# Gripper for desktop robot arms

**Who needs it and why**
- We are a small maker of accessories for desktop arms. We sell ready-assembled units through robotics dealers to schools, labs and hobbyists.
- These users need a powered parallel gripper that picks up mixed small objects without a change of jaws.
- Dealers and users do their own repairs with hand tools.

**What it must do**
- Open from fully shut to at least 70 mm.
- Hold flat, round and thin work, down to a sheet of card.
- Grip with 20 N on each jaw at mid stroke.
- Carry 0.3 kg and hold it for a minute.
- Make a full stroke, empty, within 1 s.
- Reach at least 60 mm beyond its body.

**Limits**
- Fully open: at most 160 mm wide, 150 mm long and 65 mm high, without the lead.
- Mass: at most 220 g.
- Indoor bench use at 15 to 30 °C, dry.
- A worn gripping face can be changed without opening the drive.

**What it must fit**
- Arm mount, on the rear face: four 2.5 mm screws, 44 mm apart in two rows 13 mm apart. Two 2 mm dowels, 22 mm apart, lie 2.5 mm below the upper row and stand out 2 mm.
- Optional camera stand, on the underside: four 2.5 mm screws, 38 × 14.7 mm.
- Arm supply and control: 12 V, up to 3 A, with a half-duplex TTL serial line at 1 Mbit/s. The lead has a three-pin plug of 2.5 mm pitch.

**Volume**
- 200 a year.

The designer's answer:

## What the brief turns into

An opening of 70 mm means 35 mm of travel per jaw. Lifting 0.3 kg takes 2.9 N; two jaws at 20 N with friction of 0.2 hold 2 × 0.2 × 20 = 8 N. The harder cases are the 20 N itself, from a drive on the arm's own bus, and whatever force the mechanism makes at the ends of its stroke.

## Parallel jaws within 160 mm

| Layout | Sized at the brief's limits | Result |
|---|---|---|
| Jaws on slides, rack and pinion | With 60 mm reach and friction of 0.25, a 60 mm guide adds drag of 2 × 0.25 × 60/60 = half the grip force, so a third of the drive force is lost. Two guides in line plus travel: 2 × (60 + 35) = 190 mm | Too wide in line; stacked on two levels, a third of the drive force is still lost |
| Parallelogram fingers joined by gear sectors | At 42.6 mm rod length, two fingers need 2 × 20 × 0.0426 = 1.7 N m at 1:1 | Centres well, but needs another gear stage |
| Parallelogram fingers on a double crank | One cam, two driving rods | Chosen |

Each finger has an internal and an external rod, 42.6 mm between pins and 11.7 mm apart. They swing from 28° inward to 25° outward, which opens the jaws to 74 mm. The price is that the tips move on arcs and shift 42.6 × (1 − cos 28°) = 5 mm fore and aft.

## One shaft, two fingers

The cranks are 10.5 mm, the driving rods 33.2 mm and the levers 22 mm. The cam turns 130° from open to shut, so it gears the servo down.

At the fastest point the two tips together close 42.7 mm per radian of cam. Two jaws at 20 N therefore need 20 × 0.0427 = 0.85 N m. The Feetech STS3215 bus servo gives 0.98 N m rated, which leaves 0.13 N m for friction. It speaks the arm's protocol and contains its own driver and encoder.

With grease I count on a friction of 0.1:

- **Two crank eyes:** 2 × 20 × 42.6/22 × 0.1 × 0.003 = 0.023 N m.
- **Two lever eyes:** the same load at half the turn, 0.012 N m.
- **Eight pin pivots:** 2 × (60 + 60 + 63 + 84) = 534 N in all, so 534 × 0.1 × 0.0015 × 0.5 = 0.04 N m.

Together they take 0.075 N m, and each jaw keeps 20 × 0.98/(0.85 + 0.075) = 21 N. It keeps 20 N up to a friction of 0.16. Cranks of 11.5 mm would open the jaws to 82 mm, but at 46.9 mm/rad they would leave only 0.04 N m, less than the pivots take.

Near full opening the closing rate drops to about 13.6 mm/rad, and the same torque makes 0.98/0.0136 = 72 N. I take 73 N as the structural load. The range stops with at least 15° between crank and rod, short of the dead points.

## Where 73 N goes

With the load 35 mm ahead of the distal pins and the fingers open:

- **External rod:** 73 × 35/(11.7 × cos 25°) = 241 N in compression.
- **Driving rod:** 73 × 42.6 × cos 23°/19.4 = 148 N. Its eyes lie at different heights and its body is bowed, so the worst section short of the insert sees 148/53 + 148 × 3.3/82 + 148 × 4.2/52 = 21 MPa.
- **Palm pin of the internal rod:** 313 N outward and 230 N forward make 388 N. Each end has 2.4 mm of full contact in its plate: 194/(3 × 2.4) = 27 MPa, a high pressure for PLA.

Whether PLA carries these loads even briefly isn't shown: the driving rod at its insert and the dovetail across its layers still have to be worked out, then loaded with 73 N at the tip. PLA also creeps under such loads. The servo's stored settings therefore limit it to rated torque and drop to a low torque after contact. Stall torque is three times rated, and nothing mechanical guards against it.

## Pivots that do not run on threads

The parallelograms turn on ground 3 h6 steel pins. Bores are 2.98 mm where a pin is held, 3.0 mm where the bottom plate pushes onto the palm's pins and 3.05 mm where a rod runs. The palm's pins are captive between the plates.

At cam and lever, an M3 screw with a collar clamps a 3 × 6 × 5 bronze bush against a brass insert. The rod's eye runs on the bush, and the collar keeps it there.

## Noses that meet first

Play of 0.05 mm in four pivots can turn a tip by 0.1/(11.7 × cos 28°) = 0.6°. Each nose stands 0.45 mm proud of its heel over 16 mm, or 1.6°, so it still meets thin work first. The cam can turn 6° past touching, which is 1.9 mm at the pads and takes up the play. A notch across the pad and a groove along it centre round work in both directions.

The tip is screwed to a support that slides on a dovetail. The shell's two screws clamp that support.

## A palm built round the servo

Two plates meet 13 mm above the underside and leave 18 mm of height for the linkage. Five ribs in the top plate's window hold the servo case without play. The servo's back stands outside the palm, so the arm's lead plugs straight in and no cable crosses a joint.

The arm's upper screws and dowels enter the top plate, its lower screws the bottom plate. The dowel holes are 2.2 mm deep, because the servo screws' counterbores lie just ahead of them.

## Ten printed shapes

At 200 sets a year, moulding would need ten tools for 200 or 400 shots each. Filament printing needs none and allows undercuts such as the dovetail. PLA is stiffer than PETG, and the dry indoor range suits it. But it softens from about 55 °C, so its creep beside a servo that cuts out only at 50 °C has to be measured.

| Piece | Material | Process | What it asks of the shape |
|---|---|---|---|
| Top and bottom plate | PLA | Filament printing | Pin bores finished in one jig |
| Cam | PLA | Filament printing | Flat horn face on the bed, holes open upward |
| Driving and external rods | PLA | Filament printing | Flat, with reamed running bores |
| Internal rod | PLA | Filament printing | Bores upright; 0.3 mm play at supported faces |
| Distal rod | PLA | Filament printing | Dovetail up, in fine layers |
| Tip support | PLA | Filament printing | On edge, socket upright |
| Tip | PLA | Filament printing | Flat back on the bed |
| Distal shell | PLA | Filament printing | Hollow side up |
| Servo, horn, pins, bushes, inserts, screws | Various | Bought | Standard sizes |

## Assembly and service

1. Press the palm's pins into the top plate.
2. Fit the horn to the servo, push the servo into its window and drive its two screws.
3. Screw the cam to the horn.
4. Put silicone grease in every running bore, build each finger with its driving rod and slide it onto the palm's pins.
5. Fit the crank bushes and screws.
6. Close the palm with four screws, two from each side, and store the servo's limits.

To change a worn tip, take out two shell screws, pull off the shell, slide off the support and undo three screws. The palm stays shut.

## Check against the brief

| Target | Verdict |
|---|---|
| Opening 0 to 70 mm | Met: 0 to 74 mm |
| Flat and round work | To be tested |
| Thin work | To be tested: 1.9 mm of squeeze against an estimated 1.2 mm of play in the pivots |
| 20 N per jaw | Not shown: 21 N by sum after a guessed friction of 0.1 in the pivots, 20 N at up to 0.16. The grip must be measured; if it falls short, the cranks must be shortened within the spare 4 mm of opening |
| 0.3 kg for a minute | To be tested at the reduced holding torque |
| Stroke within 1 s | Met: 130/270 = 0.5 s, empty |
| Reach 60 mm | Met: over 72 mm beyond the ears when shut, the shortest |
| 160 × 150 × 65 mm | Met: 132 × 132 × 55 mm fully open; 135 mm long at most, in mid stroke |
| 220 g | To be weighed: 114 + 14 + 2 × 29 = 186 g estimated, above my own budget of 170 g |
| Indoor use, 15 to 30 °C | To be tested with a warm servo |
| Tip change | Met: five screws, drive closed |
| Repairs with hand tools | Open beyond the tip: four screws open the palm, but the fingertips' pins are pressed in and glued. Spare fingers must come ready built, and their exchange has to be tried |
| Arm, camera stand and lead | Patterns and sockets met; supply met: 2.7 A at stall, of 3 A; the camera stand's screws get only 3.4 mm of thread in the 4 mm floor, so their hold is to be tested. They must end within the floor, as the right driving rod runs 0.7 mm above it; the buyer must confirm their length |

The first of these weak spots stays open until the buyer says whether the arm's control can correct for it; the second needs a test and the third a cure:

- The double crank moves the fingers unequally, so the grip's centre wanders up to about 3 mm sideways in mid stroke.
- There is no brake. With the supply cut, only gear friction holds the work. The instructions therefore warn that the work can fall. Whether 0.3 kg slips has to be tested without power.
- A wrong torque setting can break the linkage near either end of the stroke. At stall each jaw presses with up to 2.9/0.0136 = 213 N, enough to injure a hand. A slipping coupling between horn and cam must cap the torque and catch again in one position only. Until it catches, the stored range no longer governs the cam, so stops at both ends of that range must hold the cam off its dead points; the coupling's setting and the room for it all have to be worked out.

## A safer grip still to be drawn

The model below has neither the coupling nor its stops yet. Both hold up release, and so does the test without power.

design.py (build123d, millimetres) builds the pieces and their assembly, and ends with product, the parts list, where each made piece names the folder of its shop programs. Its other words: bodies: what moves as one, the first standing still; joins: how the copies of a body hold; joints: a tree, each at 0 in the pose drawn; loops: pins that close a linkage; cables: drawn only; order: each copy with the way it comes from, and how far; show: about six seconds of the product at work; part_of: the larger machine; yearly: how many are made in a year; spec: the ratings, loads, sizes and flows of such a product; drives: what moves each axis; tools: tool points with their payload. Part 1 of 2:

FILE: design.py
"""A printed parallel gripper. One bus servo turns a double crank that swings two parallelogram fingers."""
import math

from build123d import *


# ---- Heights above the underside of the palm
FLOOR, MID, CEILING, TOP = 4.0, 13.0, 22.0, 32.6
PLAY = 0.2  # between printed faces that pass each other
ROUGH_PLAY = 0.3  # where one of them is printed on supports
LEAD_IN = 0.3

# ---- Parallelograms
PIVOT_X = 32.5  # internal rod on the palm
PIN_PITCH = 11.7  # internal rod to external rod
EAR_X = PIVOT_X + PIN_PITCH
ROD_LENGTH = 42.6
PIN_D, LONG_PIN, SHORT_PIN = 3.0, 24.0, 16.0  # dowel pins 3 h6
HELD_BORE, PUSH_BORE, RUNNING_BORE = 2.98, 3.0, 3.05
DRILL_POINT = 118.0
VENT_D = 2.0  # under the long pins, where the drill's point would break through the floor

# ---- Double crank
SHAFT_Y = 18.0
CRANK, DRIVE_LENGTH, LEVER = 10.5, 33.2, 22.0
CAM_ANGLE = 100.8  # of the right crank pin from +x, as drawn
CAM_SHUT, CAM_OPEN = 22.4, 152.0  # the noses touch; an opening of 74
SQUEEZE = 6.0  # the cam turns on past shut by this: 1.9 at the pads, of which the pivots' play takes 1.2
# Each drive pivot is a plain bearing 3 x 6 x 5 that its screw clamps to the insert; the rod's eye runs on its outside
BUSH_D, BUSH_BORE, BUSH_LENGTH, EYE_BORE = 6.0, 3.05, 5.0, 6.1
COLLAR_D, COLLAR_T = 7.5, 0.7  # of the pivot screw, DIN 967 M3: it keeps the eye on the bush
INSERT_D, INSERT_LENGTH = 4.0, 5.7  # heat-set insert M3
EYE_T, EYE_R = BUSH_LENGTH - 2 * PLAY, 4.6
DRIVE_T, DRIVE_BOW = 5.8, 4.3
DRIVE_WEB = [(0.9, -4.5), (19.5, -0.5, 12), (24.0, -1.2), (20.0, 3.0)]  # fills the bow as far as the other rod allows
CAM_R, CAM_FLOOR, CAM_MARK = 11.0, 3.5, 1.2
CAM_Z = MID - EYE_T / 2
DRIVE_Z = CAM_Z - PLAY - EYE_T / 2

# ---- Screws for plastic, 2.5, each at least two diameters in its pilot, and metric clearances
PILOT, CLEARANCE, HEAD_ROOM, PILOT_DEPTH = 2.0, 2.8, 5.2, 6.0
CLOSE_HOLE = 2.6  # where the screw also locates the piece
SCREW_LENGTH, LONG_SCREW, PIVOT_SCREW = 6.0, 8.0, 10.0
PLATE_GRIP = 2.8  # the floor under a head
TIP_GRIP, TIP_PILOT_DEPTH = 1.0, 5.2
M3, M3_CLEARANCE, M3_HEAD_ROOM = 3.0, 3.3, 6.0

# ---- Servo, Feetech STS3215: y from its shaft, z from the screw face on its output side
SERVO_Z = 20.2
SERVO_W, SERVO_L, SERVO_H, SERVO_NOSE, SERVO_R = 24.7, 45.2, 32.0, 10.1, 2.5
DECK_STEP, STEP_Y = 1.5, 6.2
SERVO_HOLE_X, SERVO_HOLE_Y, OUTPUT_HOLE_Y, BACK_HOLE_Y = 10.25, 8.3, 29.0, 32.75
SERVO_PILOT, SERVO_PILOT_DEPTH, SERVO_CLEARANCE, SERVO_SCREW_GRIP = 1.6, 5.0, 2.3, 1.8
GEAR_HUMP_W, GEAR_HUMP_H = 12.6, 1.0
CASE_SEAMS, CASE_SEAM_W, DECK_EDGE = (7.0, 24.0), 0.15, 0.6  # the case is in three sections
CASE_EDGE, CASE_SCREW_D, CASE_SCREW_Y, LABEL_W, LABEL_L = 0.9, 3.3, -6.0, 11.6, 6.0
MOTOR_CAP_Y, MOTOR_CAP_W, MOTOR_CAP_L, MOTOR_CAP_H = 20.3, 19.6, 9.2, 2.0
SOCKET_Y, SOCKET_W, SOCKET_L, SOCKET_DEPTH, SOCKET_PITCH = 16.8, 9.3, 4.8, 5.0, 2.5  # two Molex 5264 three-pin sockets
IDLER_D, IDLER_H = 6.0, 4.4
SPLINE_TEETH, SPLINE_D, SPLINE_ROOT, JOURNAL_D, JOURNAL_L = 25, 5.9, 5.4, 8.0, 6.0  # 25T servo spline
HORN_D, HORN_T, HORN_HUB_D, HORN_H, HORN_WEB, HORN_PCD = 20.0, 2.5, 9.0, 3.6, 1.2, 14.0
HORN_STANDOFF = 2.6
HORN_Z = SERVO_Z - HORN_STANDOFF
HORN_HOLES = [(hole.position.X, hole.position.Y) for hole in PolarLocations(HORN_PCD / 2, 4, 45)]

# ---- Plates: outlines are the right half, as corners (x, y, radius)
EAR_R, REAR_Y, REAR_WALL_Y = 3.8, 53.5, 41.8
FLANK = [(45.0, 0.0, 0), (40.9, 42.7, 9), (26.0, REAR_Y, 7)]
EAR_NECK = (44.5, 5.1)
ROOM = [(43.7, 0.0, 0), (39.2, 46.6, 3), (30.5, 37.6, 3), (26.5, REAR_WALL_Y, 3)]
SIDE_WALL_Y, STUB_Y = 27.7, 9.7  # the lever's window lies between them
EAR_BOSS = [(41.2, -EAR_R, 0), (50, -EAR_R, 0), (50, STUB_Y, 0), (42.5, STUB_Y, 0), (42.8, 4.5, 2), (38.0, 1.8, 1)]
EAR_BOSS_H = 4.6
# Pivot bores, the same in both plates: (x, distance of the mouth from the middle plane, depth)
PLATE_BORES = [(side * x, mouth, pin / 2 - mouth + PLAY) for side in (1, -1)
               for x, mouth, pin in ((PIVOT_X, MID - FLOOR, LONG_PIN), (EAR_X, MID - FLOOR - EAR_BOSS_H, SHORT_PIN))]
POST = [(16.0, -4.0, 0), (24.3, -4.0, 0), (26.6, 0.0, 0.8), (24.5, 3.8, 0.8), (21.5, 3.8, 2), (16.0, 1.0, 0.8)]
FRONT_R, FRONT_Y, FRONT_WALL_T, FRONT_WALL_W, FRONT_WALL_TOP = 195.0, -2.4, 1.2, 34.6, 24.2
FRONT_SWELL = [(15.6, -2.2), (10.0, 0.4, 6)]  # backs the front wall against work pushed into the palm
LEDGE_Z, BOTTOM_EDGE = 1.4, 1.2
CROWN_R, CROWN_END_Y, CROWN_FALL = 6.6, 44.5, 13.0
BROW_Y, BROW_FALL, SHOULDER_R = 6.3, 10.0, 7.0
BROW_SLOPE = Plane(Pos(0, BROW_Y, TOP) * Rot(BROW_FALL, 0, 0))
# Ribs in the window hold the servo's case without play and take its torque
WINDOW_RIB_W, WINDOW_RIB_TOP, WINDOW_RIB_Y = 2.0, 30.6, (13.0, 45.0)
RECESS_D, TOP_RECESS, BOTTOM_RECESS, RECESS_END_Y = 34.0, 3.0, 2.6, 34.0
SCREWS_DOWN = [(22.0, 0.0), (-30.0, 45.5)]  # front and rear; the other diagonal is driven from below
SCREWS_UP = [(-x, y) for x, y in SCREWS_DOWN]
# The front screws' heads lie in scoops, flared out to the end of the front wall
MOUTH_X, MOUTH_FLARE, MOUTH_LEAN, MOUTH_EDGE = SCREWS_DOWN[0][0] - FRONT_WALL_W / 2, 42.0, 8.0, 1.1
# They are pilots for 2.5 screws from outside, which end within the floor: the right driving rod passes just over it
STAND_X, STAND_Y = 19.0, (SHAFT_Y + SERVO_HOLE_Y, 41.0)
STAND_HOLES = [(side * STAND_X, y) for y in STAND_Y for side in (1, -1)]
# The arm interface sits on the rear face with two 2 mm dowels and four 2.5 screws, two in each plate
ARM_SCREW_X, ARM_SCREW_Z, ARM_DOWEL_X, ARM_DOWEL_Z = 22.0, 18.5, 11.0, 16.0
ARM_LOW_SCREW_Z, ARM_PILOT_DEPTH = 5.5, 8.0
ARM_DOWEL_D, ARM_DOWEL_DEPTH = 2.0, 2.2  # these holes end short of the servo screws' counterbores

# ---- Fingers: x outward, y toward the tip, z from the middle plane
ROD_W, ROD_H, ROD_EDGE, ROD_STEP_Y, ROD_OFFSET = 9.4, 24.0, 1.0, 10.5, 0.4
HUB_H = CEILING - FLOOR - 2 * ROUGH_PLAY
HOLLOW_X, HOLLOW_Y = 0.5, 13.5  # floor and start of the hollow side
FORK_DEPTH = 5.0
LEVER_SPINE = [(-4.3, 0), (-4.3, -6.8, 3), (0.0, -11.8, 20), (1.8, -14.6), (3.2, -14.6), (4.0, 0)]
LEVER_BELLY = [(-4.3, -7.8, 3), (-8.4, -12.5, 6)]  # makes up for the spine where that runs out
LEVER_EYE_R, LEVER_T = 6.5, BUSH_LENGTH - 2 * ROUGH_PLAY
LINK_W, LINK_H, LINK_EDGE = 8.0, 8.4, 0.4  # external rod
LINK_EYE_R, LINK_NECK = 3.0, 8.0  # its end narrows to lie inside the distal rod
DISTAL_H, DISTAL_R, DISTAL_SLANT, DISTAL_EDGE = 16.0, 4.4, 30.0, 0.8
DISTAL_END, DISTAL_BACK, SWING, POCKET_LIP = 14.6, 10.8, 38.0, 0.6
# The dovetail is a push fit that narrows upward. The support seats on both flanks and on a land at its outer edge, which takes the grip
DOVETAIL_X, DOVETAIL_NECK, DOVETAIL_L, DOVETAIL_ANGLE, DOVETAIL_TAPER = 2.6, 4.4, 3.0, 30.0, 2.0
DOVETAIL_PLAY, DOVETAIL_LIP, SOCKET_TOP = 0.1, 0.5, 8.3  # across the flanks; blunt edge of the socket; its end, under the ledge
LAND_W, SHOULDER_RELIEF = 1.6, 0.3
SEAM_X = -4.6  # between tip and shell
TIP_BACK, SHELL_RIM = SEAM_X - PLAY / 2, SEAM_X + PLAY / 2
SUPPORT_T, SUPPORT_BACK, SUPPORT_END, SUPPORT_NOSE = 2.2, 9.8, 35.0, 4.0
SUPPORT_SLOPE = [(SUPPORT_BACK, 18.0, 2), (8.4, 21.0, 4)]  # follows the shell's back
KEY_BACK, KEY_END, KEY_TOP = 8.0, 20.0, 9.3  # the support's ledge, along the end of the shell's cheek
WEDGE_END = (3.4, 28.6)  # the support's block runs out under the pad, up to the shell's rib
SHELL_SCREW, SHELL_SCREW_Z = (2.0, 10.8), 9.3
CHEEK_Z, CHEEK_END = 8.1, 16.5
BOSS_Y, BOSS_D, BOSS_BORE, BOSS_DEPTH, RIB_T = 30.0, 7.0, 5.0, 4.0, 2.0
TIP_SCREWS = [(23.0, 4.0), (23.0, -4.0), (BOSS_Y, 0.0)]  # (y, z)
PAD_X, GROOVE_W, GROOVE_DEPTH = -12.9, 5.0, 1.4
# The nose stands proud of the heel and leans in, by more than the pins' play turns it out, so that it meets thin work first
TOE_IN, NOSE_LEAN = 0.5, 0.1
HEEL_X = PAD_X + TOE_IN
# Rows along the fingertip: (y, half height, x of the face away from the seam, edge radius)
SHELL_ROWS = [(8.3, 9.6, 11.0, 2.0), (8.9, 11.2, 12.6, 3.4), (10.2, 12.4, 13.7, 4.4), (13, 12.9, 14.0, 5.0), (17, 12.7, 13.0, 5.2),
              (21, 12.3, 11.5, 5.2), (25, 11.7, 9.6, 4.8), (29, 10.9, 7.4, 4.3), (32, 10.2, 5.6, 4.1), (35, 9.0, 3.6, 3.9),
              (37.1, 7.2, 1.8, 3.5), (38.2, 5.5, 0.3, 2.9), (38.7, 3.9, -1.2, 2.1), (38.9, 2.0, -2.9, 1.0)]
HOLLOW_ROWS = [(CHEEK_END, 10.9, 11.3, 3.5), (18, 10.8, 10.8, 3.5), (21, 10.6, 9.7, 3.5), (25, 10.0, 7.8, 3.2), (29, 9.2, 5.5, 2.7),
               (32, 8.5, 3.7, 2.5), (34.5, 7.5, 2.0, 2.3), (36.4, 5.8, 0.3, 1.9), (37.3, 3.8, -1.8, 1.2)]
TIP_ROWS = [(8.7, 11.0, -7.5, 1.6), (9.6, 12.1, -9.6, 2.0), (11.5, 12.8, -11.3, 2.0), (15, 12.8, HEEL_X, 1.7), (19, 12.5, HEEL_X, 1.4),
            (22, 12.1, -12.2, 1.2), (25, 11.7, -11.0, 1.2), (27.5, 11.2, -9.8, 1.2), (29.7, 10.7, -11.4, 1.2), (32.3, 10.1, PAD_X + NOSE_LEAN, 1.2),
            (35, 9.0, PAD_X + NOSE_LEAN / 2, 1.3), (37.1, 7.2, PAD_X, 1.6), (38.2, 5.5, -12.5, 1.8), (38.7, 3.9, -11.7, 1.8), (38.9, 2.0, -10.0, 1.0)]
SHELL_TAPER, TIP_TAPER = 3.0, 3.0  # degrees by which the flanks lean in from the seam

ON_BASE = (Align.CENTER, Align.CENTER, Align.MIN)
BELOW = (Align.CENTER, Align.CENTER, Align.MAX)


# ---------------------------------------------------------------- helpers
def polar(length, angle):
    return Vector(length * math.cos(math.radians(angle)), length * math.sin(math.radians(angle)))


def outline(corners):
    """A polygon from corners (x, y) or (x, y, radius)."""
    points = [c[:2] for c in corners]
    if sum(a[0] * b[1] - b[0] * a[1] for a, b in zip(points, points[1:] + points[:1])) < 0:
        points.reverse()
    with BuildSketch() as sketch:
        Polygon(*points, align=None)
        for x, y, *radius in corners:
            if any(radius):
                fillet(sketch.vertices().sort_by_distance((x, y, 0))[0], radius[0])
    return sketch.sketch


def mirrored(corners):
    return [(-c[0], *c[1:]) for c in reversed(corners)]


def flipped(corners):
    return [(c[0], -c[1], *c[2:]) for c in reversed(corners)]


def both(x, y):
    return [(x, y), (-x, y)]


def facing_down(z):
    """Holes from this plane go upward; x is kept and y is turned round."""
    return Plane((0, 0, z), x_dir=(1, 0, 0), z_dir=(0, 0, -1))


def from_below(z, *spots):
    return [facing_down(z).location * Pos(x, -y) for x, y in spots]


def from_above(z, *spots):
    return [Pos(x, y, z) for x, y in spots]


def from_behind(x, z):
    """A pair of holes in the palm's rear face."""
    return [Pos(side * x, REAR_Y, z) * Rot(-90, 0, 0) for side in (1, -1)]


def blind_bore(d, depth):
    """A hole from z = 0 downward, with a lead-in at its mouth and a drill's point at its end."""
    cone = d / 2 / math.tan(math.radians(DRILL_POINT / 2))
    with BuildPart() as bore:
        with BuildSketch(Plane.XZ):
            add(outline([(0, 0), (d / 2 + LEAD_IN, 0), (d / 2, -LEAD_IN), (d / 2, -depth), (0, -depth - cone)]))
        revolve(axis=Axis.Z)
    return bore.part


def evened(rows, count):
    """Rows at even steps, on curves that pass through the given ones and never overshoot them."""
    steps = [math.dist(a[:3], b[:3]) for a, b in zip(rows, rows[1:])]
    rates = [[(v - u) / h for u, v in zip(a, b)] for a, b, h in zip(rows, rows[1:], steps)]
    slopes = [rates[0], *([2 * p * q / (p + q) if p * q > 0 else 0 for p, q in zip(a, b)] for a, b in zip(rates, rates[1:])), rates[-1]]
    even = []
    for i in range(count):
        s, k = i * sum(steps) / (count - 1), 0
        while k < len(steps) - 1 and s > steps[k]:
            s, k = s - steps[k], k + 1
        t, h = s / steps[k], steps[k]
        even.append([(1 + 2 * t) * (1 - t) ** 2 * a + t * (1 - t) ** 2 * h * p + t * t * (3 - 2 * t) * b + t * t * (t - 1) * h * q
                     for a, b, p, q in zip(rows[k], rows[k + 1], slopes[k], slopes[k + 1])])
    return even


def sections(rows, base, taper, count):
    """D-shaped sections across y, with their flat side at x = base."""
    faces = []
    for y, half, x, radius in evened(rows, count):
        narrow = half - abs(x - base) * math.tan(math.radians(taper))
        faces.append(Plane.XZ.offset(-y) * outline([(base, -half), (x, -narrow, radius), (x, narrow, radius), (base, half)]))
    return faces


def ahead_of_front(setback):
    """All that lies ahead of the palm's hollow front, set back from its outer face."""
    with BuildSketch() as sketch:
        with Locations((0, FRONT_Y - FRONT_R)):
            Circle(FRONT_R + setback)
    return sketch.sketch


def brow_plan():
    """The palm's front edge with its two ears."""
    ear = polar(EAR_R, 45)
    half = [(EAR_X, -EAR_R), (EAR_X + ear.X, ear.Y), (EAR_X + ear.X + ear.Y - BROW_Y, BROW_Y)]
    with BuildSketch() as sketch:
        add(outline(half + mirrored(half)))
        with Locations(*both(EAR_X, 0)):
            Circle(EAR_R)
        add(ahead_of_front(0), mode=Mode.SUBTRACT)
        fillet(sketch.vertices().filter_by(lambda v: abs(v.X) < PIVOT_X), 40)
    return sketch.sketch


def palm_plan():
    with BuildSketch() as sketch:
        add(brow_plan())
        add(outline(FLANK + mirrored(FLANK)))
        fillet([sketch.vertices().sort_by_distance((x, y, 0))[0] for x, y in both(*EAR_NECK)], 2)
    return sketch.sketch


def wall_plan():
    """Rear wall, side walls and posts: what reaches the parting plane in both plates."""
    with BuildSketch() as sketch:
        add(palm_plan())
        add(outline(ROOM + mirrored(ROOM)), mode=Mode.SUBTRACT)
        with Locations((0, SIDE_WALL_Y)):
            Rectangle(4 * EAR_X, REAR_Y, align=(Align.CENTER, Align.MAX), mode=Mode.SUBTRACT)
        add([outline(POST), outline(mirrored(POST))])
        add(ahead_of_front(FRONT_WALL_T + PLAY), mode=Mode.SUBTRACT)
    return sketch.sketch


def ear_boss_plan():
    with BuildSketch() as sketch:
        add([outline(EAR_BOSS), outline(mirrored(EAR_BOSS))])
        add(palm_plan(), mode=Mode.INTERSECT)
    return sketch.sketch


def mouth_plan(x, y):
    """The scoop round the head of the front screw at (x, y)."""
    outer, inner = polar(HEAD_ROOM / 2, 180 + MOUTH_LEAN), polar(HEAD_ROOM / 2, MOUTH_FLARE)
    lip = outer + polar(HEAD_ROOM, 270 + MOUTH_LEAN)
    corners = [(outer.X, outer.Y), (lip.X, lip.Y), (MOUTH_X, lip.Y),
               (MOUTH_X, inner.Y - (MOUTH_X - inner.X) / math.tan(math.radians(MOUTH_FLARE)), 2), (inner.X, inner.Y)]
    with BuildSketch() as sketch:
        Circle(HEAD_ROOM / 2)
        add(outline(mirrored(corners) if x > 0 else corners))
    return Pos(x, y) * sketch.sketch


def spline_plan(play=0.0):
    return outline([tuple(polar((SPLINE_ROOT if k % 2 else SPLINE_D) / 2 + play, k * 180 / SPLINE_TEETH))[:2] for k in range(2 * SPLINE_TEETH)])


def dovetail_section(z, length, lip=0.0, play=0.0):
    """The dovetail at height z, from inside the distal rod; its flanks begin at lip beyond the rod's end."""
    neck = (DOVETAIL_NECK + play) / 2 - z * math.tan(math.radians(DOVETAIL_TAPER))
    flare = math.tan(math.radians(DOVETAIL_ANGLE))
    half = [(neck + lip * flare, DISTAL_END - 1), (neck + lip * flare, DISTAL_END + lip), (neck + length * flare, DISTAL_END + length, 0.4)]
    return Pos(DOVETAIL_X, 0, z) * outline(half + mirrored(half))


def brow():
    """The top plate's front edge: its round runs over both shoulders and down the ears."""
    fall = math.radians(BROW_FALL)
    round_z = TOP - BROW_Y * math.tan(fall) - EAR_R / math.cos(fall)
    shoulder = Vector(EAR_X + EAR_R - SHOULDER_R, 0, round_z + EAR_R - SHOULDER_R)
    with BuildPart() as edge:
        with BuildSketch(Plane.XY.offset(CEILING)):
            add(brow_plan())
            with Locations((0, FRONT_Y + EAR_R + 2 * PLAY)):
                Rectangle(2 * shoulder.X, REAR_Y, align=(Align.CENTER, Align.MAX), mode=Mode.INTERSECT)
        extrude(amount=TOP - CEILING)
        split(bisect_by=BROW_SLOPE, keep=Keep.BOTTOM)
        fillet(edge.faces().sort_by(Axis.Z)[-1].edges().filter_by(lambda e: e.center().Y < FRONT_Y / 2), EAR_R)
        with BuildSketch(Plane.XY.offset(shoulder.Z)):
            add(palm_plan())
            with Locations((shoulder.X, BROW_Y)):
                Rectangle(REAR_Y, REAR_Y, align=(Align.MIN, Align.MAX), mode=Mode.INTERSECT)
        end = revolve(axis=Axis(shoulder, (0, -1, 0)), revolution_arc=90, mode=Mode.PRIVATE)
        add([end, mirror(end, Plane.YZ, mode=Mode.PRIVATE)])
        extrude(Pos(0, 0, CEILING) * palm_plan(), amount=shoulder.Z - CEILING)
    return edge.part


# ---------------------------------------------------------------- printed pieces
def make_top_plate():
    window_w, window_y = SERVO_W + 2 * PLAY, SHAFT_Y - SERVO_NOSE - PLAY
    rib = outline([(-PLAY, CEILING), (PLAY, CEILING), (PLAY, WINDOW_RIB_TOP - 1), (-PLAY, WINDOW_RIB_TOP)])
    scoop = mouth_plan(*SCREWS_DOWN[0])
    with BuildPart() as plate:
        # crown, which falls toward the front and the rear
        with BuildSketch(Plane.XY.offset(CEILING)):
            add(outline(FLANK + mirrored(FLANK)))
        extrude(amount=TOP - CEILING)
        fillet(plate.edges().group_by(Axis.Z)[-1].sort_by(Axis.Y)[1:], CROWN_R)
        split(bisect_by=BROW_SLOPE, keep=Keep.BOTTOM)
        split(bisect_by=Plane(Pos(0, CROWN_END_Y, TOP) * Rot(-CROWN_FALL, 0, 0)), keep=Keep.BOTTOM)
        extrude(ahead_of_front(EAR_R), amount=TOP, mode=Mode.SUBTRACT)
        add(brow())
        # scoop for the front screw, blended into the brow
        extrude(scoop, amount=TOP, mode=Mode.SUBTRACT)
        fillet(plate.edges(Select.NEW).filter_by(lambda e: e.center().Z > FRONT_WALL_TOP), MOUTH_EDGE)
        # rebate for the bottom plate's front wall
        with BuildSketch(Plane.XY.offset(CEILING)):
            add(ahead_of_front(FRONT_WALL_T + PLAY))
        extrude(amount=FRONT_WALL_TOP + PLAY - CEILING, mode=Mode.SUBTRACT)
        # walls, posts and ear bosses
        extrude(Pos(0, 0, MID) * wall_plan(), amount=CEILING - MID)
        extrude(Pos(0, 0, CEILING - EAR_BOSS_H) * ear_boss_plan(), amount=EAR_BOSS_H)
        # servo window with its ribs, cam recess, and the servo's seat on the rear wall
        with BuildSketch(Plane.XY.offset(SERVO_Z)):
            with Locations((0, window_y)):
                RectangleRounded(window_w, REAR_Y, SERVO_R, align=(Align.CENTER, Align.MIN))
        extrude(amount=TOP, mode=Mode.SUBTRACT)
        for x, y, turn in [(0, window_y, 90), *[(side * window_w / 2, y, 90 + side * 90) for y in WINDOW_RIB_Y for side in (1, -1)]]:
            extrude(Pos(x, y) * Rot(0, 0, turn) * (Plane.XZ * rib), amount=WINDOW_RIB_W / 2, both=True)
        with Locations((0, SHAFT_Y, CEILING)):
            Cylinder(RECESS_D / 2, TOP_RECESS, align=ON_BASE, mode=Mode.SUBTRACT)
        with Locations((0, REAR_Y, SERVO_Z)):
            Box(GEAR_HUMP_W + 2 * PLAY, REAR_Y / 2, GEAR_HUMP_H + PLAY, align=(Align.CENTER, Align.MAX, Align.MAX), mode=Mode.SUBTRACT)
        with Locations(*from_below(MID, *both(SERVO_HOLE_X, SHAFT_Y + OUTPUT_HOLE_Y))):
            CounterBoreHole(SERVO_CLEARANCE / 2, HEAD_ROOM / 2, SERVO_Z - SERVO_SCREW_GRIP - MID, SERVO_Z - MID)
        # blind bores, in which the palm's four pins are pressed
        for x, mouth, depth in PLATE_BORES:
            with Locations(*from_below(MID + mouth, (x, 0))):
                add(blind_bore(HELD_BORE, depth), mode=Mode.SUBTRACT)
        # two screws go down from this plate, two come up into it
        extrude(Pos(0, 0, MID + PLATE_GRIP) * scoop, amount=CEILING - MID - PLATE_GRIP, mode=Mode.SUBTRACT)
        with Locations(*from_above(TOP, SCREWS_DOWN[1])):
            Hole(HEAD_ROOM / 2, TOP - MID - PLATE_GRIP)
        with Locations(*from_below(MID, *SCREWS_DOWN)):
            Hole(CLOSE_HOLE / 2, PLATE_GRIP)
        with Locations(*from_below(MID, *SCREWS_UP)):
            add(blind_bore(PILOT, PILOT_DEPTH), mode=Mode.SUBTRACT)
        # arm interface
        with Locations(*from_behind(ARM_SCREW_X, ARM_SCREW_Z)):
            add(blind_bore(PILOT, ARM_PILOT_DEPTH), mode=Mode.SUBTRACT)
        with Locations(*from_behind(ARM_DOWEL_X, ARM_DOWEL_Z)):
            add(blind_bore(ARM_DOWEL_D, ARM_DOWEL_DEPTH), mode=Mode.SUBTRACT)
    return plate.part


def make_bottom_plate():
    with BuildPart() as plate:
        extrude(palm_plan(), amount=FLOOR)
        fillet(plate.edges().group_by(Axis.Z)[0], BOTTOM_EDGE)
        with BuildSketch(Plane.XY.offset(LEDGE_Z)):
            add(ahead_of_front(FRONT_WALL_T + PLAY))
        extrude(amount=FLOOR, mode=Mode.SUBTRACT)
        # walls, posts and ear bosses
        extrude(Pos(0, 0, FLOOR) * wall_plan(), amount=MID - FLOOR)
        extrude(Pos(0, 0, FLOOR) * ear_boss_plan(), amount=EAR_BOSS_H)
        # front wall: it thins above the parting plane, to pass the top plate's posts
        for setback, top in ((FRONT_WALL_T + PLAY, MID), (FRONT_WALL_T, FRONT_WALL_TOP)):
            with BuildSketch(Plane.XY.offset(LEDGE_Z)):
                add(ahead_of_front(setback))
                add(ahead_of_front(0), mode=Mode.SUBTRACT)
                Rectangle(FRONT_WALL_W, REAR_Y, mode=Mode.INTERSECT)
            extrude(amount=top - LEDGE_Z)
        with BuildSketch(Plane.XY.offset(FLOOR)):
            add(outline(FRONT_SWELL + mirrored(FRONT_SWELL)))
        extrude(amount=CEILING - FLOOR - 2 * PLAY)
        # recess for the heads of the crank screws
        with BuildSketch(Plane.XY.offset(FLOOR)):
            with Locations((0, SHAFT_Y)):
                Circle(RECESS_D / 2)
                RectangleRounded(SERVO_W + 2 * PLAY, RECESS_END_Y - SHAFT_Y, SERVO_R, align=(Align.CENTER, Align.MIN))
            with Locations((0, RECESS_END_Y)):
                Rectangle(RECESS_D, RECESS_D, align=(Align.CENTER, Align.MIN), mode=Mode.SUBTRACT)
        extrude(amount=-BOTTOM_RECESS, mode=Mode.SUBTRACT)
        # bores that push onto the palm's four pins; their ends keep the pins in
        for x, mouth, depth in PLATE_BORES:
            with Locations((x, 0, MID - mouth)):
                add(blind_bore(PUSH_BORE, depth), mode=Mode.SUBTRACT)
        with Locations(*from_above(FLOOR, *both(PIVOT_X, 0))):
            Hole(VENT_D / 2, FLOOR)
        # two screws go up from this plate, two come down into it
        with Locations(*from_below(0, *SCREWS_UP)):
            CounterBoreHole(CLOSE_HOLE / 2, HEAD_ROOM / 2, MID - PLATE_GRIP, MID)
        extrude(mouth_plan(*SCREWS_UP[0]), amount=MID - PLATE_GRIP, mode=Mode.SUBTRACT)
        with Locations(*from_above(MID, *SCREWS_DOWN)):
            add(blind_bore(PILOT, PILOT_DEPTH), mode=Mode.SUBTRACT)
        # pilots for the camera stand; above the floor the rear wall is grooved clear of them
        with Locations(*from_above(MID, *STAND_HOLES)):
            Hole(CLEARANCE / 2, MID - FLOOR)
        with Locations(*from_below(0, *STAND_HOLES), *from_above(FLOOR, *STAND_HOLES)):
            CounterSinkHole(PILOT / 2, PILOT / 2 + LEAD_IN, FLOOR / 2, 90)
        # arm interface
        with Locations(*from_behind(ARM_SCREW_X, ARM_LOW_SCREW_Z)):
            add(blind_bore(PILOT, ARM_PILOT_DEPTH), mode=Mode.SUBTRACT)
    return plate.part


def make_cam():
    """The double crank; z = 0 is the face toward the driving rods."""
    height = HORN_Z - CAM_Z
    with BuildPart() as cam:
        with BuildSketch() as plan:
            Circle(CAM_R)
            SlotCenterToCenter(2 * CRANK, 2 * EYE_R)
            fillet(plan.vertices().filter_by(lambda v: abs(abs(v.Y) - EYE_R) < 0.01 and abs(v.X) < CRANK - 0.1), 0.6)
            with PolarLocations(CAM_R, 1, -90 - CAM_SHUT):  # the mark that points forward when the fingers are shut
                RegularPolygon(CAM_MARK, 4, mode=Mode.SUBTRACT)
        extrude(amount=height)
        with Locations(*from_below(0, (0, 0))):  # centres on the head of the horn's screw
            CounterSinkHole(M3_HEAD_ROOM / 2, M3_HEAD_ROOM / 2 + LEAD_IN, height, 90)
        with Locations(*from_below(0, *HORN_HOLES)):
            CounterBoreHole(M3_CLEARANCE / 2, M3_HEAD_ROOM / 2 - 0.1, height - CAM_FLOOR, height)
        with Locations(*from_below(0, *both(CRANK, 0))):
            CounterSinkHole(INSERT_D / 2, INSERT_D / 2 + LEAD_IN, height, 90)
    return cam.part


def make_driving_rod():
    """Crank eye at the origin, insert at the far end; the bow clears the other rod's crank eye when the fingers are open."""
    with BuildPart() as rod:
        with BuildSketch(Plane.XY.offset(EYE_T / 2)):
            SlotArc(Edge.make_three_point_arc((0, 0), (DRIVE_LENGTH / 2, DRIVE_BOW), (DRIVE_LENGTH, 0)), 2 * EYE_R)
            add(outline([(0, 0), *DRIVE_WEB]))
        extrude(amount=-DRIVE_T)
        with Locations((COLLAR_D / 2 + 2 * PLAY, 0, -EYE_T / 2)):  # step for the crank screw's head
            Box(DRIVE_LENGTH, DRIVE_LENGTH, DRIVE_T, align=(Align.MAX, Align.CENTER, Align.MAX), mode=Mode.SUBTRACT)
        with Locations(*from_above(EYE_T / 2, (0, 0)), *from_below(-EYE_T / 2, (0, 0))):
            CounterSinkHole(EYE_BORE / 2, EYE_BORE / 2 + LEAD_IN, EYE_T / 2, 90)
        with Locations((DRIVE_LENGTH, 0, EYE_T / 2)):
            CounterSinkHole(INSERT_D / 2, INSERT_D / 2 + LEAD_IN, DRIVE_T, 90)
    return rod.part


def make_internal_rod():
    """The same above and below its middle plane: turned over, it serves the other finger."""
    gap = DISTAL_H + 2 * ROUGH_PLAY
    with BuildPart() as rod:
        # beam: low between the plates, tall outside them
        with BuildSketch():
            with Locations((ROD_OFFSET, ROD_LENGTH / 2)):
                SlotCenterToCenter(ROD_LENGTH, ROD_W, rotation=90)
        extrude(amount=ROD_H, both=True)
        with BuildSketch(Plane.YZ):
            half = [(-ROD_W, HUB_H / 2), (ROD_STEP_Y - 0.5, HUB_H / 2, 1.5), (ROD_STEP_Y + 0.5, ROD_H / 2, 1.5), (ROD_LENGTH + ROD_W, ROD_H / 2)]
            add(outline(half + flipped(half)))
        extrude(amount=ROD_W, both=True, mode=Mode.INTERSECT)
        fillet(rod.edges().filter_by(GeomType.CIRCLE).filter_by(lambda e: e.center().Y > ROD_LENGTH), ROD_EDGE)
        # the lever's spine leaves room for the driving rod
        with BuildSketch():
            add(outline(LEVER_SPINE))
        extrude(amount=HUB_H / 2 - PLAY, both=True)
        # lever
        with BuildSketch():
            add(outline([(ROD_OFFSET - ROD_W / 2, 0), *LEVER_BELLY, (-LEVER_EYE_R, -LEVER), (LEVER_EYE_R, -LEVER), (ROD_OFFSET + ROD_W / 2, 0)]))
            with Locations((0, -LEVER)):
                Circle(LEVER_EYE_R)
        extrude(amount=LEVER_T / 2, both=True)
        # fork, and the hollow side in which the distal rod nests as the finger shuts
        root = ROD_LENGTH - FORK_DEPTH
        with BuildSketch():
            add(outline([(-ROD_W, root), (-1.5, root), (HOLLOW_X, root - 1.4), (HOLLOW_X, HOLLOW_Y + 2, 2), (ROD_W, HOLLOW_Y - 2),
                         (ROD_W, ROD_LENGTH + ROD_W), (-ROD_W, ROD_LENGTH + ROD_W)]))
        extrude(amount=gap / 2, both=True, mode=Mode.SUBTRACT)
        for y, bore, height in ((0, RUNNING_BORE, HUB_H), (ROD_LENGTH, HELD_BORE, ROD_H), (-LEVER, EYE_BORE, LEVER_T)):
            with Locations(*from_above(height / 2, (0, y)), *from_below(-height / 2, (0, y))):
                CounterSinkHole(bore / 2, bore / 2 + LEAD_IN, height / 2, 90)
    return rod.part


def make_external_rod():
    neck_angle = math.degrees(math.asin((LINK_W / 2 - LINK_EYE_R) / LINK_NECK))
    eye = Vector(0, ROD_LENGTH) + polar(LINK_EYE_R, neck_angle)
    with BuildPart() as rod:
        with BuildSketch():
            half = [(LINK_W / 2, 0), (LINK_W / 2, ROD_LENGTH - LINK_NECK, 20), (eye.X, eye.Y)]
            add(outline(half + mirrored(half)))
            Circle(LINK_W / 2)
            with Locations((0, ROD_LENGTH)):
                Circle(LINK_EYE_R)
        extrude(amount=LINK_H / 2, both=True)
        chamfer(rod.edges().group_by(Axis.Z)[0] + rod.edges().group_by(Axis.Z)[-1], LINK_EDGE)
        with Locations(*from_above(LINK_H / 2, (0, 0), (0, ROD_LENGTH)), *from_below(-LINK_H / 2, (0, 0), (0, ROD_LENGTH))):
            CounterSinkHole(RUNNING_BORE / 2, RUNNING_BORE / 2 + LEAD_IN, LINK_H / 2, 90)
    return rod.part


def make_distal_rod():
    boss = Vector(PIN_PITCH, 0) + polar(DISTAL_R, DISTAL_SLANT)  # where the slanting outer face leaves the outer pin's boss
    slant_end = boss.Y + (boss.X - DISTAL_BACK) / math.tan(math.radians(DISTAL_SLANT))
    with BuildPart() as rod:
        with BuildSketch():
            with Locations((PIN_PITCH / 2, 0)):
                SlotCenterToCenter(PIN_PITCH, 2 * DISTAL_R)
            add(outline([(-DISTAL_R, 0), (PIN_PITCH, 0), (boss.X, boss.Y), (DISTAL_BACK, slant_end), (DISTAL_BACK, DISTAL_END, 1), (-DISTAL_R, DISTAL_END)]))
        extrude(amount=DISTAL_H / 2, both=True)
        fillet(rod.edges().filter_by(Plane.XY), DISTAL_EDGE)
        loft([dovetail_section(z, DOVETAIL_L) for z in (-DISTAL_H / 2, DISTAL_H / 2)], ruled=True)
        # pocket for the external rod's eye, open to the rear over its whole swing
        room = LINK_EYE_R + 2 * PLAY
        with BuildSketch():
            with Locations((PIN_PITCH, 0)):
                Circle(room)
                for angle in (-SWING, 0, SWING):
                    with Locations(Rot(0, 0, angle)):
                        Rectangle(2 * room, PIN_PITCH, align=(Align.CENTER, Align.MAX))
                with Locations((0, POCKET_LIP)):
                    Rectangle(PIN_PITCH, PIN_PITCH, align=(Align.MIN, Align.MAX))
        extrude(amount=LINK_H / 2 + PLAY, both=True, mode=Mode.SUBTRACT)
        for spot, bore in (((0, 0), RUNNING_BORE), ((PIN_PITCH, 0), HELD_BORE), (SHELL_SCREW, PILOT)):
            with Locations(*from_above(DISTAL_H / 2, spot), *from_below(-DISTAL_H / 2, spot)):
                CounterSinkHole(bore / 2, bore / 2 + LEAD_IN, DISTAL_H / 2, 90)
    return rod.part


def make_tip_support():
    """Carries the tip on three screws and slides on the dovetail. It stands proud of the distal rod, so the shell's screws clamp it between the cheeks."""
    top, bottom, thickness = CHEEK_Z, -CHEEK_Z, SUPPORT_BACK - TIP_BACK
    with BuildPart() as support:
        with BuildSketch(Plane.YZ.offset(TIP_BACK)):
            add(outline([(DISTAL_END, top), (SUPPORT_END - SUPPORT_NOSE, top), (SUPPORT_END, top - SUPPORT_NOSE),
                         (SUPPORT_END, bottom + SUPPORT_NOSE), (SUPPORT_END - SUPPORT_NOSE, bottom), (DISTAL_END, bottom)]))
        extrude(amount=SUPPORT_T)
        with BuildSketch(Plane.XY.offset(bottom)):
            add(outline([(TIP_BACK, DISTAL_END), (SUPPORT_BACK, DISTAL_END), *SUPPORT_SLOPE, WEDGE_END, (TIP_BACK, WEDGE_END[1])]))
        extrude(amount=top - bottom)
        # the ledge keys the shell against turning on its screws, and ties the socket's lips together
        with BuildSketch(Plane.XY.offset(top)):
            add(outline([(TIP_BACK, CHEEK_END), (KEY_BACK, CHEEK_END, 1), (KEY_BACK, KEY_END, 1), (TIP_BACK, KEY_END)]))
        extrude(amount=KEY_TOP - top)
        loft([dovetail_section(z, DOVETAIL_L + PLAY, DOVETAIL_LIP, DOVETAIL_PLAY) for z in (bottom - 1, SOCKET_TOP)], ruled=True, mode=Mode.SUBTRACT)
        with Locations((SUPPORT_BACK - LAND_W, DISTAL_END, 0)):  # the shoulders are relieved up to the land
            Box(thickness, SHOULDER_RELIEF, top - bottom, align=(Align.MAX, Align.MIN, Align.CENTER), mode=Mode.SUBTRACT)
        with Locations(Plane.YZ.offset(SUPPORT_BACK)):
            with Locations(*TIP_SCREWS):
                CounterBoreHole(CLEARANCE / 2, HEAD_ROOM / 2, thickness - TIP_GRIP, thickness)
            with Locations((BOSS_Y, 0)):  # seat of the shell's boss
                Cylinder(BOSS_D / 2 + 2 * PLAY, thickness - SUPPORT_T, align=BELOW, mode=Mode.SUBTRACT)
    return support.part


def make_tip():
    """The gripping pad: a notch across it and a groove along it centre round work."""
    with BuildPart() as tip:
        loft(sections(TIP_ROWS, TIP_BACK, TIP_TAPER, 30))
        with BuildSketch(Plane.XZ):
            add(outline([(PAD_X + GROOVE_DEPTH, 0), (PAD_X - GROOVE_DEPTH, GROOVE_W), (PAD_X - GROOVE_DEPTH, -GROOVE_W)]))
        extrude(amount=-ROD_LENGTH, mode=Mode.SUBTRACT)
        with Locations(Plane.YZ.offset(TIP_BACK)):
            with Locations(*TIP_SCREWS):
                add(blind_bore(PILOT, TIP_PILOT_DEPTH), mode=Mode.SUBTRACT)
    return tip.part


def make_distal_shell():
    boss_top = TIP_BACK + SUPPORT_T
    with BuildPart() as hollow:
        loft(sections(HOLLOW_ROWS, SHELL_RIM - 1, SHELL_TAPER, 20))
        # the boss bears on the support behind the nose, round the head of the tip's front screw; a rib ties it to both flanks
        with Locations(Plane.YZ.offset(boss_top)):
            with Locations((BOSS_Y, 0)):
                Cylinder(BOSS_D / 2, DISTAL_H, align=ON_BASE, mode=Mode.SUBTRACT)
            with Locations((BOSS_Y, 0, 1)):
                Box(RIB_T, ROD_H, DISTAL_H, align=ON_BASE, mode=Mode.SUBTRACT)
    with BuildPart() as shell:
        loft(sections(SHELL_ROWS, SHELL_RIM, SHELL_TAPER, 26))
        add(hollow.part, mode=Mode.SUBTRACT)
        # room for the distal rod between the cheeks
        with BuildSketch():
            add(outline([(SHELL_RIM - 1, 0), (2 * DISTAL_BACK, 0), (2 * DISTAL_BACK, SHELL_SCREW[1]), (DISTAL_BACK + 1.4, SHELL_SCREW[1]),
                         (DISTAL_BACK + 0.3, CHEEK_END + 0.5), (SHELL_RIM - 1, CHEEK_END + 0.5)]))
        extrude(amount=CHEEK_Z, both=True, mode=Mode.SUBTRACT)
        with Locations(Plane.YZ.offset(boss_top).location * Pos(BOSS_Y, 0) * Rot(180, 0, 0)):
            CounterSinkHole(BOSS_BORE / 2, BOSS_BORE / 2 + PLAY, BOSS_DEPTH, 90)
        with Locations(*from_above(MID, SHELL_SCREW), *from_below(-MID, SHELL_SCREW)):
            CounterBoreHole(CLOSE_HOLE / 2, HEAD_ROOM / 2, MID - SHELL_SCREW_Z, MID)
    return shell.part


# ---------------------------------------------------------------- bought pieces
def make_servo_case():
    rear = SERVO_L - SERVO_NOSE
    deck = SERVO_H - DECK_STEP
    with BuildPart() as case:
        with BuildSketch():
            with Locations((0, -SERVO_NOSE)):
                RectangleRounded(SERVO_W, SERVO_L, SERVO_R, align=(Align.CENTER, Align.MIN))
        extrude(amount=SERVO_H)
        chamfer(case.edges().group_by(Axis.Z)[0] + case.edges().group_by(Axis.Z)[-1], CASE_EDGE)
        for z in CASE_SEAMS:
            with BuildSketch(Plane.XY.offset(z)):
                with Locations((0, SERVO_L / 2 - SERVO_NOSE)):
                    Rectangle(2 * SERVO_W, 2 * SERVO_L)
                    RectangleRounded(SERVO_W - 2 * CASE_SEAM_W, SERVO_L - 2 * CASE_SEAM_W, SERVO_R - CASE_SEAM_W, mode=Mode.SUBTRACT)
            extrude(amount=CASE_SEAM_W, mode=Mode.SUBTRACT)
        # low deck round the output shaft, and the hump over the gears
        with BuildSketch():
            Circle(HORN_D / 2 + 0.6)
            with Locations((0, STEP_Y)):
                Rectangle(SERVO_L, SERVO_L, align=(Align.CENTER, Align.MAX))
        extrude(amount=DECK_STEP, mode=Mode.SUBTRACT)
        with BuildSketch():
            with Locations((0, HORN_D / 2 + 1.5)):
                RectangleRounded(GEAR_HUMP_W, rear - HORN_D / 2 - 3.5, 2, align=(Align.CENTER, Align.MIN))
        extrude(amount=-GEAR_HUMP_H)
        with Locations((0, 0, DECK_STEP)):
            Cylinder(JOURNAL_D / 2 + 0.03, JOURNAL_L + 0.1, align=ON_BASE, mode=Mode.SUBTRACT)
        # low deck round the idler boss, between two screw pads and two rails
        half = [(SERVO_W, -SERVO_L), (SERVO_W, STEP_Y), (8.8, STEP_Y, 1), (6.3, SERVO_HOLE_Y + 2.4, 0.5), (6.3, SERVO_HOLE_Y + 4, 0.5),
                (MOTOR_CAP_W / 2 + 0.3, SERVO_HOLE_Y + 4), (MOTOR_CAP_W / 2 + 0.3, MOTOR_CAP_Y)]
        with BuildSketch(Plane.XY.offset(deck)):
            add(outline(half + mirrored(half)))
        extrude(amount=DECK_STEP, mode=Mode.SUBTRACT)
        chamfer(case.edges().filter_by(lambda e: abs(e.center().Z - deck) < 0.01 and e.center().Y < 0), DECK_EDGE)
        with Locations((0, 0, deck)):
            Cylinder(IDLER_D / 2 + 2, 0.3, align=ON_BASE)
            Cylinder(IDLER_D / 2, IDLER_H, align=ON_BASE)
        chamfer(case.edges().group_by(Axis.Z)[-1], LEAD_IN)
        with Locations((0, 0, deck + IDLER_H)):
            Hole(1.25, IDLER_H)
        with Locations((0, CASE_SCREW_Y, deck)):
            Hole(CASE_SCREW_D / 2, 2.5)
        # cap over the motor, with its label field
        with BuildSketch(Plane.XY.offset(SERVO_H)):
            with Locations((0, MOTOR_CAP_Y)):
                Rectangle(MOTOR_CAP_W, MOTOR_CAP_L, align=(Align.CENTER, Align.MIN))
        extrude(amount=MOTOR_CAP_H, taper=10)
        with Locations((0, MOTOR_CAP_Y + MOTOR_CAP_L / 2, SERVO_H + MOTOR_CAP_H)):
            Box(LABEL_W, LABEL_L, 0.2, align=BELOW, mode=Mode.SUBTRACT)
            Hole(1.1, 1)
        # heads of the case screws, sunk beside the cap
        with Locations(*from_above(SERVO_H - 1.2, *both(MOTOR_CAP_W / 2, MOTOR_CAP_Y + MOTOR_CAP_L))):
            Cylinder(CASE_SCREW_D / 2, 2 * MOTOR_CAP_H, align=ON_BASE, mode=Mode.SUBTRACT)
            Cone(1.4, 0.9, 0.9, align=ON_BASE)
        # two keyed bus sockets
        with Locations(*from_above(deck, *both(SOCKET_W / 2 + 0.3, SOCKET_Y))):
            Box(SOCKET_W, SOCKET_L, SOCKET_DEPTH, align=BELOW, mode=Mode.SUBTRACT)
            with Locations((0, SOCKET_L / 2, -SOCKET_DEPTH)):
                Box(SOCKET_PITCH, 1.2, SOCKET_DEPTH - 1, align=ON_BASE)
            with Locations(*[(k * SOCKET_PITCH, -0.5, -SOCKET_DEPTH) for k in (-1, 0, 1)]):
                Cylinder(0.45, SOCKET_DEPTH - 1.5, align=ON_BASE)
        # pilots for self-tapping screws, in both faces
        with Locations(*from_above(SERVO_H, *both(SERVO_HOLE_X, SERVO_HOLE_Y), *both(SERVO_HOLE_X, BACK_HOLE_Y)),
                       *from_below(0, *both(SERVO_HOLE_X, SERVO_HOLE_Y), *both(SERVO_HOLE_X, OUTPUT_HOLE_Y))):
            Hole(SERVO_PILOT / 2, SERVO_PILOT_DEPTH)
    return case.part


def make_servo_output():
    end = HORN_Z + HORN_WEB - SERVO_Z
    with BuildPart() as shaft:
        with Locations((0, 0, DECK_STEP)):
            Cylinder(JOURNAL_D / 2, JOURNAL_L, align=ON_BASE)
        extrude(Pos(0, 0, end) * spline_plan(), amount=DECK_STEP - end)
        with Locations(*from_below(end, (0, 0))):
            Hole(M3 / 2, SCREW_LENGTH + 0.5)
    return shaft.part


def make_horn():
    with BuildPart() as horn:
        Cylinder(HORN_D / 2, HORN_T, align=ON_BASE)
        chamfer(horn.edges().filter_by(GeomType.CIRCLE), LEAD_IN)
        Cylinder(HORN_HUB_D / 2, HORN_H, align=ON_BASE)
        extrude(Pos(0, 0, HORN_WEB) * spline_plan(0.01), amount=HORN_H, mode=Mode.SUBTRACT)
        Hole(M3_CLEARANCE / 2)
        with Locations(*HORN_HOLES):
            Hole(M3 / 2)
    return horn.part


def make_pin(length):
    with BuildPart() as pin:
        Cylinder(PIN_D / 2, length, align=ON_BASE)
        chamfer(pin.edges().filter_by(GeomType.CIRCLE), LEAD_IN)
    return pin.part


def make_bush():
    with BuildPart() as bush:
        Cylinder(BUSH_D / 2, BUSH_LENGTH)
        chamfer(bush.edges().filter_by(GeomType.CIRCLE), LEAD_IN)
        Hole(BUSH_BORE / 2)
    return bush.part


def make_insert():
    with BuildPart() as insert:
        Cylinder(INSERT_D / 2, INSERT_LENGTH, align=BELOW)
        Hole(M3 / 2)
    return insert.part

def make_screw(d, length, head_d, head_h, point):
    """Pan head with a cross recess; point: the length of a self-tapper's cone."""
    tip = [(d / 10, -length), (d / 2, point - length)] if point else [(d / 2 - 0.35, -length), (d / 2, 0.35 - length)]
    with BuildPart() as screw:
        with BuildSketch(Plane.XZ):
            add(outline([(0, -length), *tip, (d / 2, 0), (head_d / 2, 0), (head_d / 2, head_h, head_h / 2), (0, head_h)]))
        revolve(axis=Axis.Z)
        for angle in (0, 90):
            with BuildSketch(Plane.XZ.rotated((0, 0, angle))):
                add(outline([(-d / 2, head_h), (-d / 6, head_h * 0.4), (d / 6, head_h * 0.4), (d / 2, head_h)]))
            extrude(amount=d / 9, both=True, mode=Mode.SUBTRACT)
    return screw.part


def make_pivot_screw():
    """DIN 967: a pan head with a collar."""
    with BuildPart() as screw:
        add(make_screw(M3, PIVOT_SCREW, 5.6, 2.35, 0))
        Cylinder(COLLAR_D / 2, COLLAR_T, align=ON_BASE)
    return screw.part


# ---------------------------------------------------------------- places
SIDES = {"right": 1, "left": -1}


def crank_pin(side, cam_angle=CAM_ANGLE):
    return Vector(0, SHAFT_Y) + polar(side * CRANK, cam_angle)


def swing(side, cam_angle=CAM_ANGLE):
    """How far that finger's rods point outward, from the triangle of palm pivot, crank pin and lever pin."""
    to_crank = crank_pin(side, cam_angle) - Vector(side * PIVOT_X, 0)
    corner = math.acos((LEVER**2 + to_crank.length**2 - DRIVE_LENGTH**2) / (2 * LEVER * to_crank.length))
    return math.degrees(math.atan2(-side * to_crank.X, to_crank.Y) - corner)


def tip_force(torque, cam_angle):
    """N on each tip for a torque in N m on the cam, by virtual work over a small turn."""
    step = 0.1
    travel = sum(polar(ROD_LENGTH, swing(side, cam_angle + step)).Y - polar(ROD_LENGTH, swing(side, cam_angle - step)).Y for side in SIDES.values())
    return 1000 * torque * math.radians(2 * step) / travel


def pivot_place(side, x):
    """A finger's own axes on the palm: x outward, y forward."""
    return Pos(side * x, 0, MID) * (Rot(180, 0, 0) if side > 0 else Rot(0, 0, 180))


def rod_place(side, x=PIVOT_X):
    return pivot_place(side, x) * Rot(0, 0, -swing(side))


def distal_place(side):
    return pivot_place(side, PIVOT_X) * Pos(polar(ROD_LENGTH, 90 - swing(side)))


def lever_pin(side):
    return Vector(side * PIVOT_X, 0) + polar(LEVER, 90 + side * swing(side))


def driving_place(side):
    way = lever_pin(side) - crank_pin(side)
    return Pos(crank_pin(side)) * Pos(0, 0, DRIVE_Z) * Rot(0, 0, math.degrees(math.atan2(way.Y, way.X)))


def point(place, x=0.0, y=0.0, z=0.0):
    return [round(v, 4) for v in (place * Pos(x, y, z)).position]


if __name__ == "__main__":
    sides = list(SIDES.values())
    over = Rot(180, 0, 0)
    shaft = Pos(0, SHAFT_Y, 0) * Rot(0, 0, CAM_ANGLE)
    internal_rod, external_rod, distal_rod, driving_rod = make_internal_rod(), make_external_rod(), make_distal_rod(), make_driving_rod()
    tip_support, tip, distal_shell = make_tip_support(), make_tip(), make_distal_shell()
    long_pin, short_pin, bush, insert = make_pin(LONG_PIN), make_pin(SHORT_PIN), make_bush(), make_insert()
    tip_screw, long_screw = make_screw(2.5, SCREW_LENGTH, 4.8, 2.05, 2.0), make_screw(2.5, LONG_SCREW, 4.8, 2.05, 2.0)
    servo_screw = make_screw(2.0, SCREW_LENGTH, 3.8, 1.65, 1.6)
    horn_screw = make_screw(M3, SCREW_LENGTH, 5.6, 2.4, 0)
    pivot_screw = make_pivot_screw()
    tip_screw_seat = Plane.YZ.offset(TIP_BACK + TIP_GRIP).location

    assembly = Compound(children=[
        Location() * make_top_plate(),  # Top plate-1
        Location() * make_bottom_plate(),  # Bottom plate-1
        Pos(0, SHAFT_Y, SERVO_Z) * make_servo_case(),  # Servo case-1
        shaft * Pos(0, 0, SERVO_Z) * make_servo_output(),  # Servo output-1
        shaft * Pos(0, 0, HORN_Z) * make_horn(),  # Horn-1
        shaft * Pos(0, 0, CAM_Z) * make_cam(),  # Cam-1
        *[driving_place(s) * driving_rod for s in sides],  # Driving rod
        *[rod_place(s) * internal_rod for s in sides],  # Internal rod
        *[rod_place(s, EAR_X) * external_rod for s in sides],  # External rod
        *[distal_place(s) * distal_rod for s in sides],  # Distal rod
        *[distal_place(s) * tip_support for s in sides],  # Tip support
        *[distal_place(s) * tip for s in sides],  # Tip
        *[distal_place(s) * distal_shell for s in sides],  # Distal shell
        *[rod_place(s) * Pos(0, y, -LONG_PIN / 2) * long_pin for y in (0, ROD_LENGTH) for s in sides],  # Long pin
        *[rod_place(s, EAR_X) * Pos(0, y, -SHORT_PIN / 2) * short_pin for y in (0, ROD_LENGTH) for s in sides],  # Short pin
        *[driving_place(s) * bush for s in sides],  # Bush
        *[rod_place(s) * Pos(0, -LEVER, 0) * bush for s in sides],  # Bush
        *[Pos(crank_pin(s)) * Pos(0, 0, CAM_Z) * over * insert for s in sides],  # Insert
        *[driving_place(s) * Pos(DRIVE_LENGTH, 0, EYE_T / 2) * insert for s in sides],  # Insert
        *[Pos(crank_pin(s)) * Pos(0, 0, CAM_Z - BUSH_LENGTH) * over * pivot_screw for s in sides],  # Pivot screw
        *[Pos(lever_pin(s)) * Pos(0, 0, MID + BUSH_LENGTH / 2) * pivot_screw for s in sides],  # Pivot screw
        shaft * Pos(0, 0, HORN_Z) * over * horn_screw,  # Horn screw-1
        *[shaft * Pos(x, y, HORN_Z - CAM_FLOOR) * over * horn_screw for x, y in HORN_HOLES],  # Horn screw
        *[Pos(x, y, SERVO_Z - SERVO_SCREW_GRIP) * over * servo_screw for x, y in both(SERVO_HOLE_X, SHAFT_Y + OUTPUT_HOLE_Y)],  # Servo screw
        *[Pos(x, y, MID + PLATE_GRIP) * long_screw for x, y in SCREWS_DOWN],  # Plate screw
        *[Pos(x, y, MID - PLATE_GRIP) * over * long_screw for x, y in SCREWS_UP],  # Plate screw
        *[distal_place(s) * tip_screw_seat * Pos(y, z) * tip_screw for s in sides for y, z in TIP_SCREWS],  # Tip screw
        *[distal_place(s) * Pos(*SHELL_SCREW) * turn * Pos(0, 0, SHELL_SCREW_Z) * long_screw for s in sides for turn in (Rot(), over)],  # Shell screw
    ])

# ---------------------------------------------------------------- product
UP, DOWN = [0, 0, 1], [0, 0, -1]
SERVO = "Feetech STS3215 serial bus servo 12 V 2.7 A, 1:345, 2.9 N m stall, with 12-bit magnetic encoder and driver"
RATED, STALL = 0.98, 2.9  # N m at the horn
# The servo's memory holds the limits: both ends of the range, its rated torque, a fall-back to a low torque after contact,
# and a cut-out at 50 C for the PLA round it. The drive has no spring or slip. The range takes in the squeeze past shut,
# in which the noses stay together while the pivots' play closes and the fingers flex; it ends 15 degrees or more from the dead points.
CAM_RANGE = (CAM_SHUT - SQUEEZE, CAM_OPEN)
GRIP_FORCE = 20  # N on each tip at rated torque in mid stroke
MOST_FORCE = math.ceil(max(tip_force(RATED, end) for end in CAM_RANGE))  # and at the worse end of the range
PADS = (19.0, 35.0)  # along the tip: behind and ahead of its notch
PRINTED = ["Top plate", "Bottom plate", "Cam", "Driving rod", "Internal rod", "External rod", "Distal rod", "Tip support", "Tip", "Distal shell"]


def copies(name, *numbers):
    return [f"{name}-{n}" for n in numbers]


def finger(name, n):
    """Bodies, joins, joints, loops and assembly steps of finger n."""
    side = SIDES[name]
    axis = [0, 0, side]  # a positive turn opens the finger
    outward, own_up = [side, 0, 0], [0, 0, -side]
    tip_screws, shell_screws = copies("Tip screw", 3 * n - 2, 3 * n - 1, 3 * n), copies("Shell screw", 2 * n - 1, 2 * n)
    forward = list((distal_place(side).position - rod_place(side).position).normalized())
    return {
        "bodies": {
            f"{name} driving rod": [f"Driving rod-{n}", f"Bush-{n + 2}", f"Insert-{n + 2}", f"Pivot screw-{n + 2}"],
            f"{name} internal rod": [f"Internal rod-{n}", f"Long pin-{n + 2}"],
            f"{name} external rod": [f"External rod-{n}"],
            f"{name} fingertip": [f"Distal rod-{n}", f"Short pin-{n + 2}", f"Tip support-{n}", f"Tip-{n}", f"Distal shell-{n}", *tip_screws, *shell_screws]},
        "joins": [
            # The palm's pins stand still, captive between the plates; the rods run on them over the whole height of their hubs.
            [f"Long pin-{n}", "Top plate-1", "press"], [f"Short pin-{n}", "Top plate-1", "press"],
            # The fingertip's pins are also locked with a drop of cyanoacrylate, since PLA creeps
            [f"Long pin-{n + 2}", f"Internal rod-{n}", "press"], [f"Short pin-{n + 2}", f"Distal rod-{n}", "press"],
            # The inserts are knurled, and melted in with an iron
            [f"Insert-{n}", "Cam-1", "press"], [f"Insert-{n + 2}", f"Driving rod-{n}", "press"],
            *[[f"Pivot screw-{k}", f"Insert-{k}", "glue"] for k in (n, n + 2)]],  # tightened on the bush to 0.4 N m, with threadlocker
        "joints": [
            {"name": f"{name} crank pin", "type": "hinge", "on": "cam", "moves": f"{name} driving rod", "at": point(driving_place(side)), "axis": UP},
            {"name": f"{name} finger", "type": "hinge", "on": "palm", "moves": f"{name} internal rod", "at": point(rod_place(side)), "axis": axis},
            {"name": f"{name} external rod", "type": "hinge", "on": "palm", "moves": f"{name} external rod", "at": point(rod_place(side, EAR_X)), "axis": axis},
            {"name": f"{name} fingertip", "type": "hinge", "on": f"{name} internal rod", "moves": f"{name} fingertip", "at": point(distal_place(side)), "axis": axis}],
        "loops": [
            {"between": [f"{name} driving rod", f"{name} internal rod"], "at": point(rod_place(side), 0, -LEVER), "axis": UP},
            {"between": [f"{name} external rod", f"{name} fingertip"], "at": point(distal_place(side), PIN_PITCH), "axis": UP}],
        "order": [
            {"group": f"{name} finger", "steps": [
                {"put": [f"Internal rod-{n}"]},
                {"put": [f"Distal rod-{n}"], "from": forward, "travel": 20},
                {"put": [f"Long pin-{n + 2}"], "from": UP, "travel": 30},
                {"put": [f"External rod-{n}"], "from": [-v for v in forward], "travel": 10},
                {"put": [f"Short pin-{n + 2}"], "from": UP, "travel": 25},
                {"group": f"{name} pad", "steps": [
                    {"put": [f"Tip-{n}"]},
                    {"put": [f"Tip support-{n}"], "from": outward, "travel": 10},
                    {"put": tip_screws, "from": outward, "travel": 20}]},
                {"put": [f"@{name} pad"], "from": own_up, "travel": 30},
                {"put": [f"Distal shell-{n}"], "from": outward, "travel": 25},
                {"put": shell_screws[:1], "from": own_up, "travel": 15},
                {"put": shell_screws[1:], "from": [-v for v in own_up], "travel": 15},
                {"group": f"{name} driver", "steps": [
                    {"put": [f"Driving rod-{n}"]},
                    {"put": [f"Insert-{n + 2}"], "from": UP, "travel": 10}]},
                {"put": [f"@{name} driver"], "from": DOWN, "travel": 15},
                {"put": [f"Bush-{n + 2}"], "from": UP, "travel": 10},
                {"put": [f"Pivot screw-{n + 2}"], "from": UP, "travel": 20}]},
            {"put": [f"@{name} finger"], "from": DOWN, "travel": 30},
            {"put": [f"Bush-{n}"], "from": DOWN, "travel": 10},
            {"put": [f"Pivot screw-{n}"], "from": DOWN, "travel": 20}]}


RIGHT, LEFT = finger("right", 1), finger("left", 2)
SHUT, OPEN = CAM_SHUT - CAM_ANGLE, CAM_OPEN - CAM_ANGLE
PALM_PINS = [*copies("Long pin", 1, 2), *copies("Short pin", 1, 2)]

product = {
    "name": "Servo-driven parallel gripper",
    "yearly": 200,
    "part_of": "robot arm",
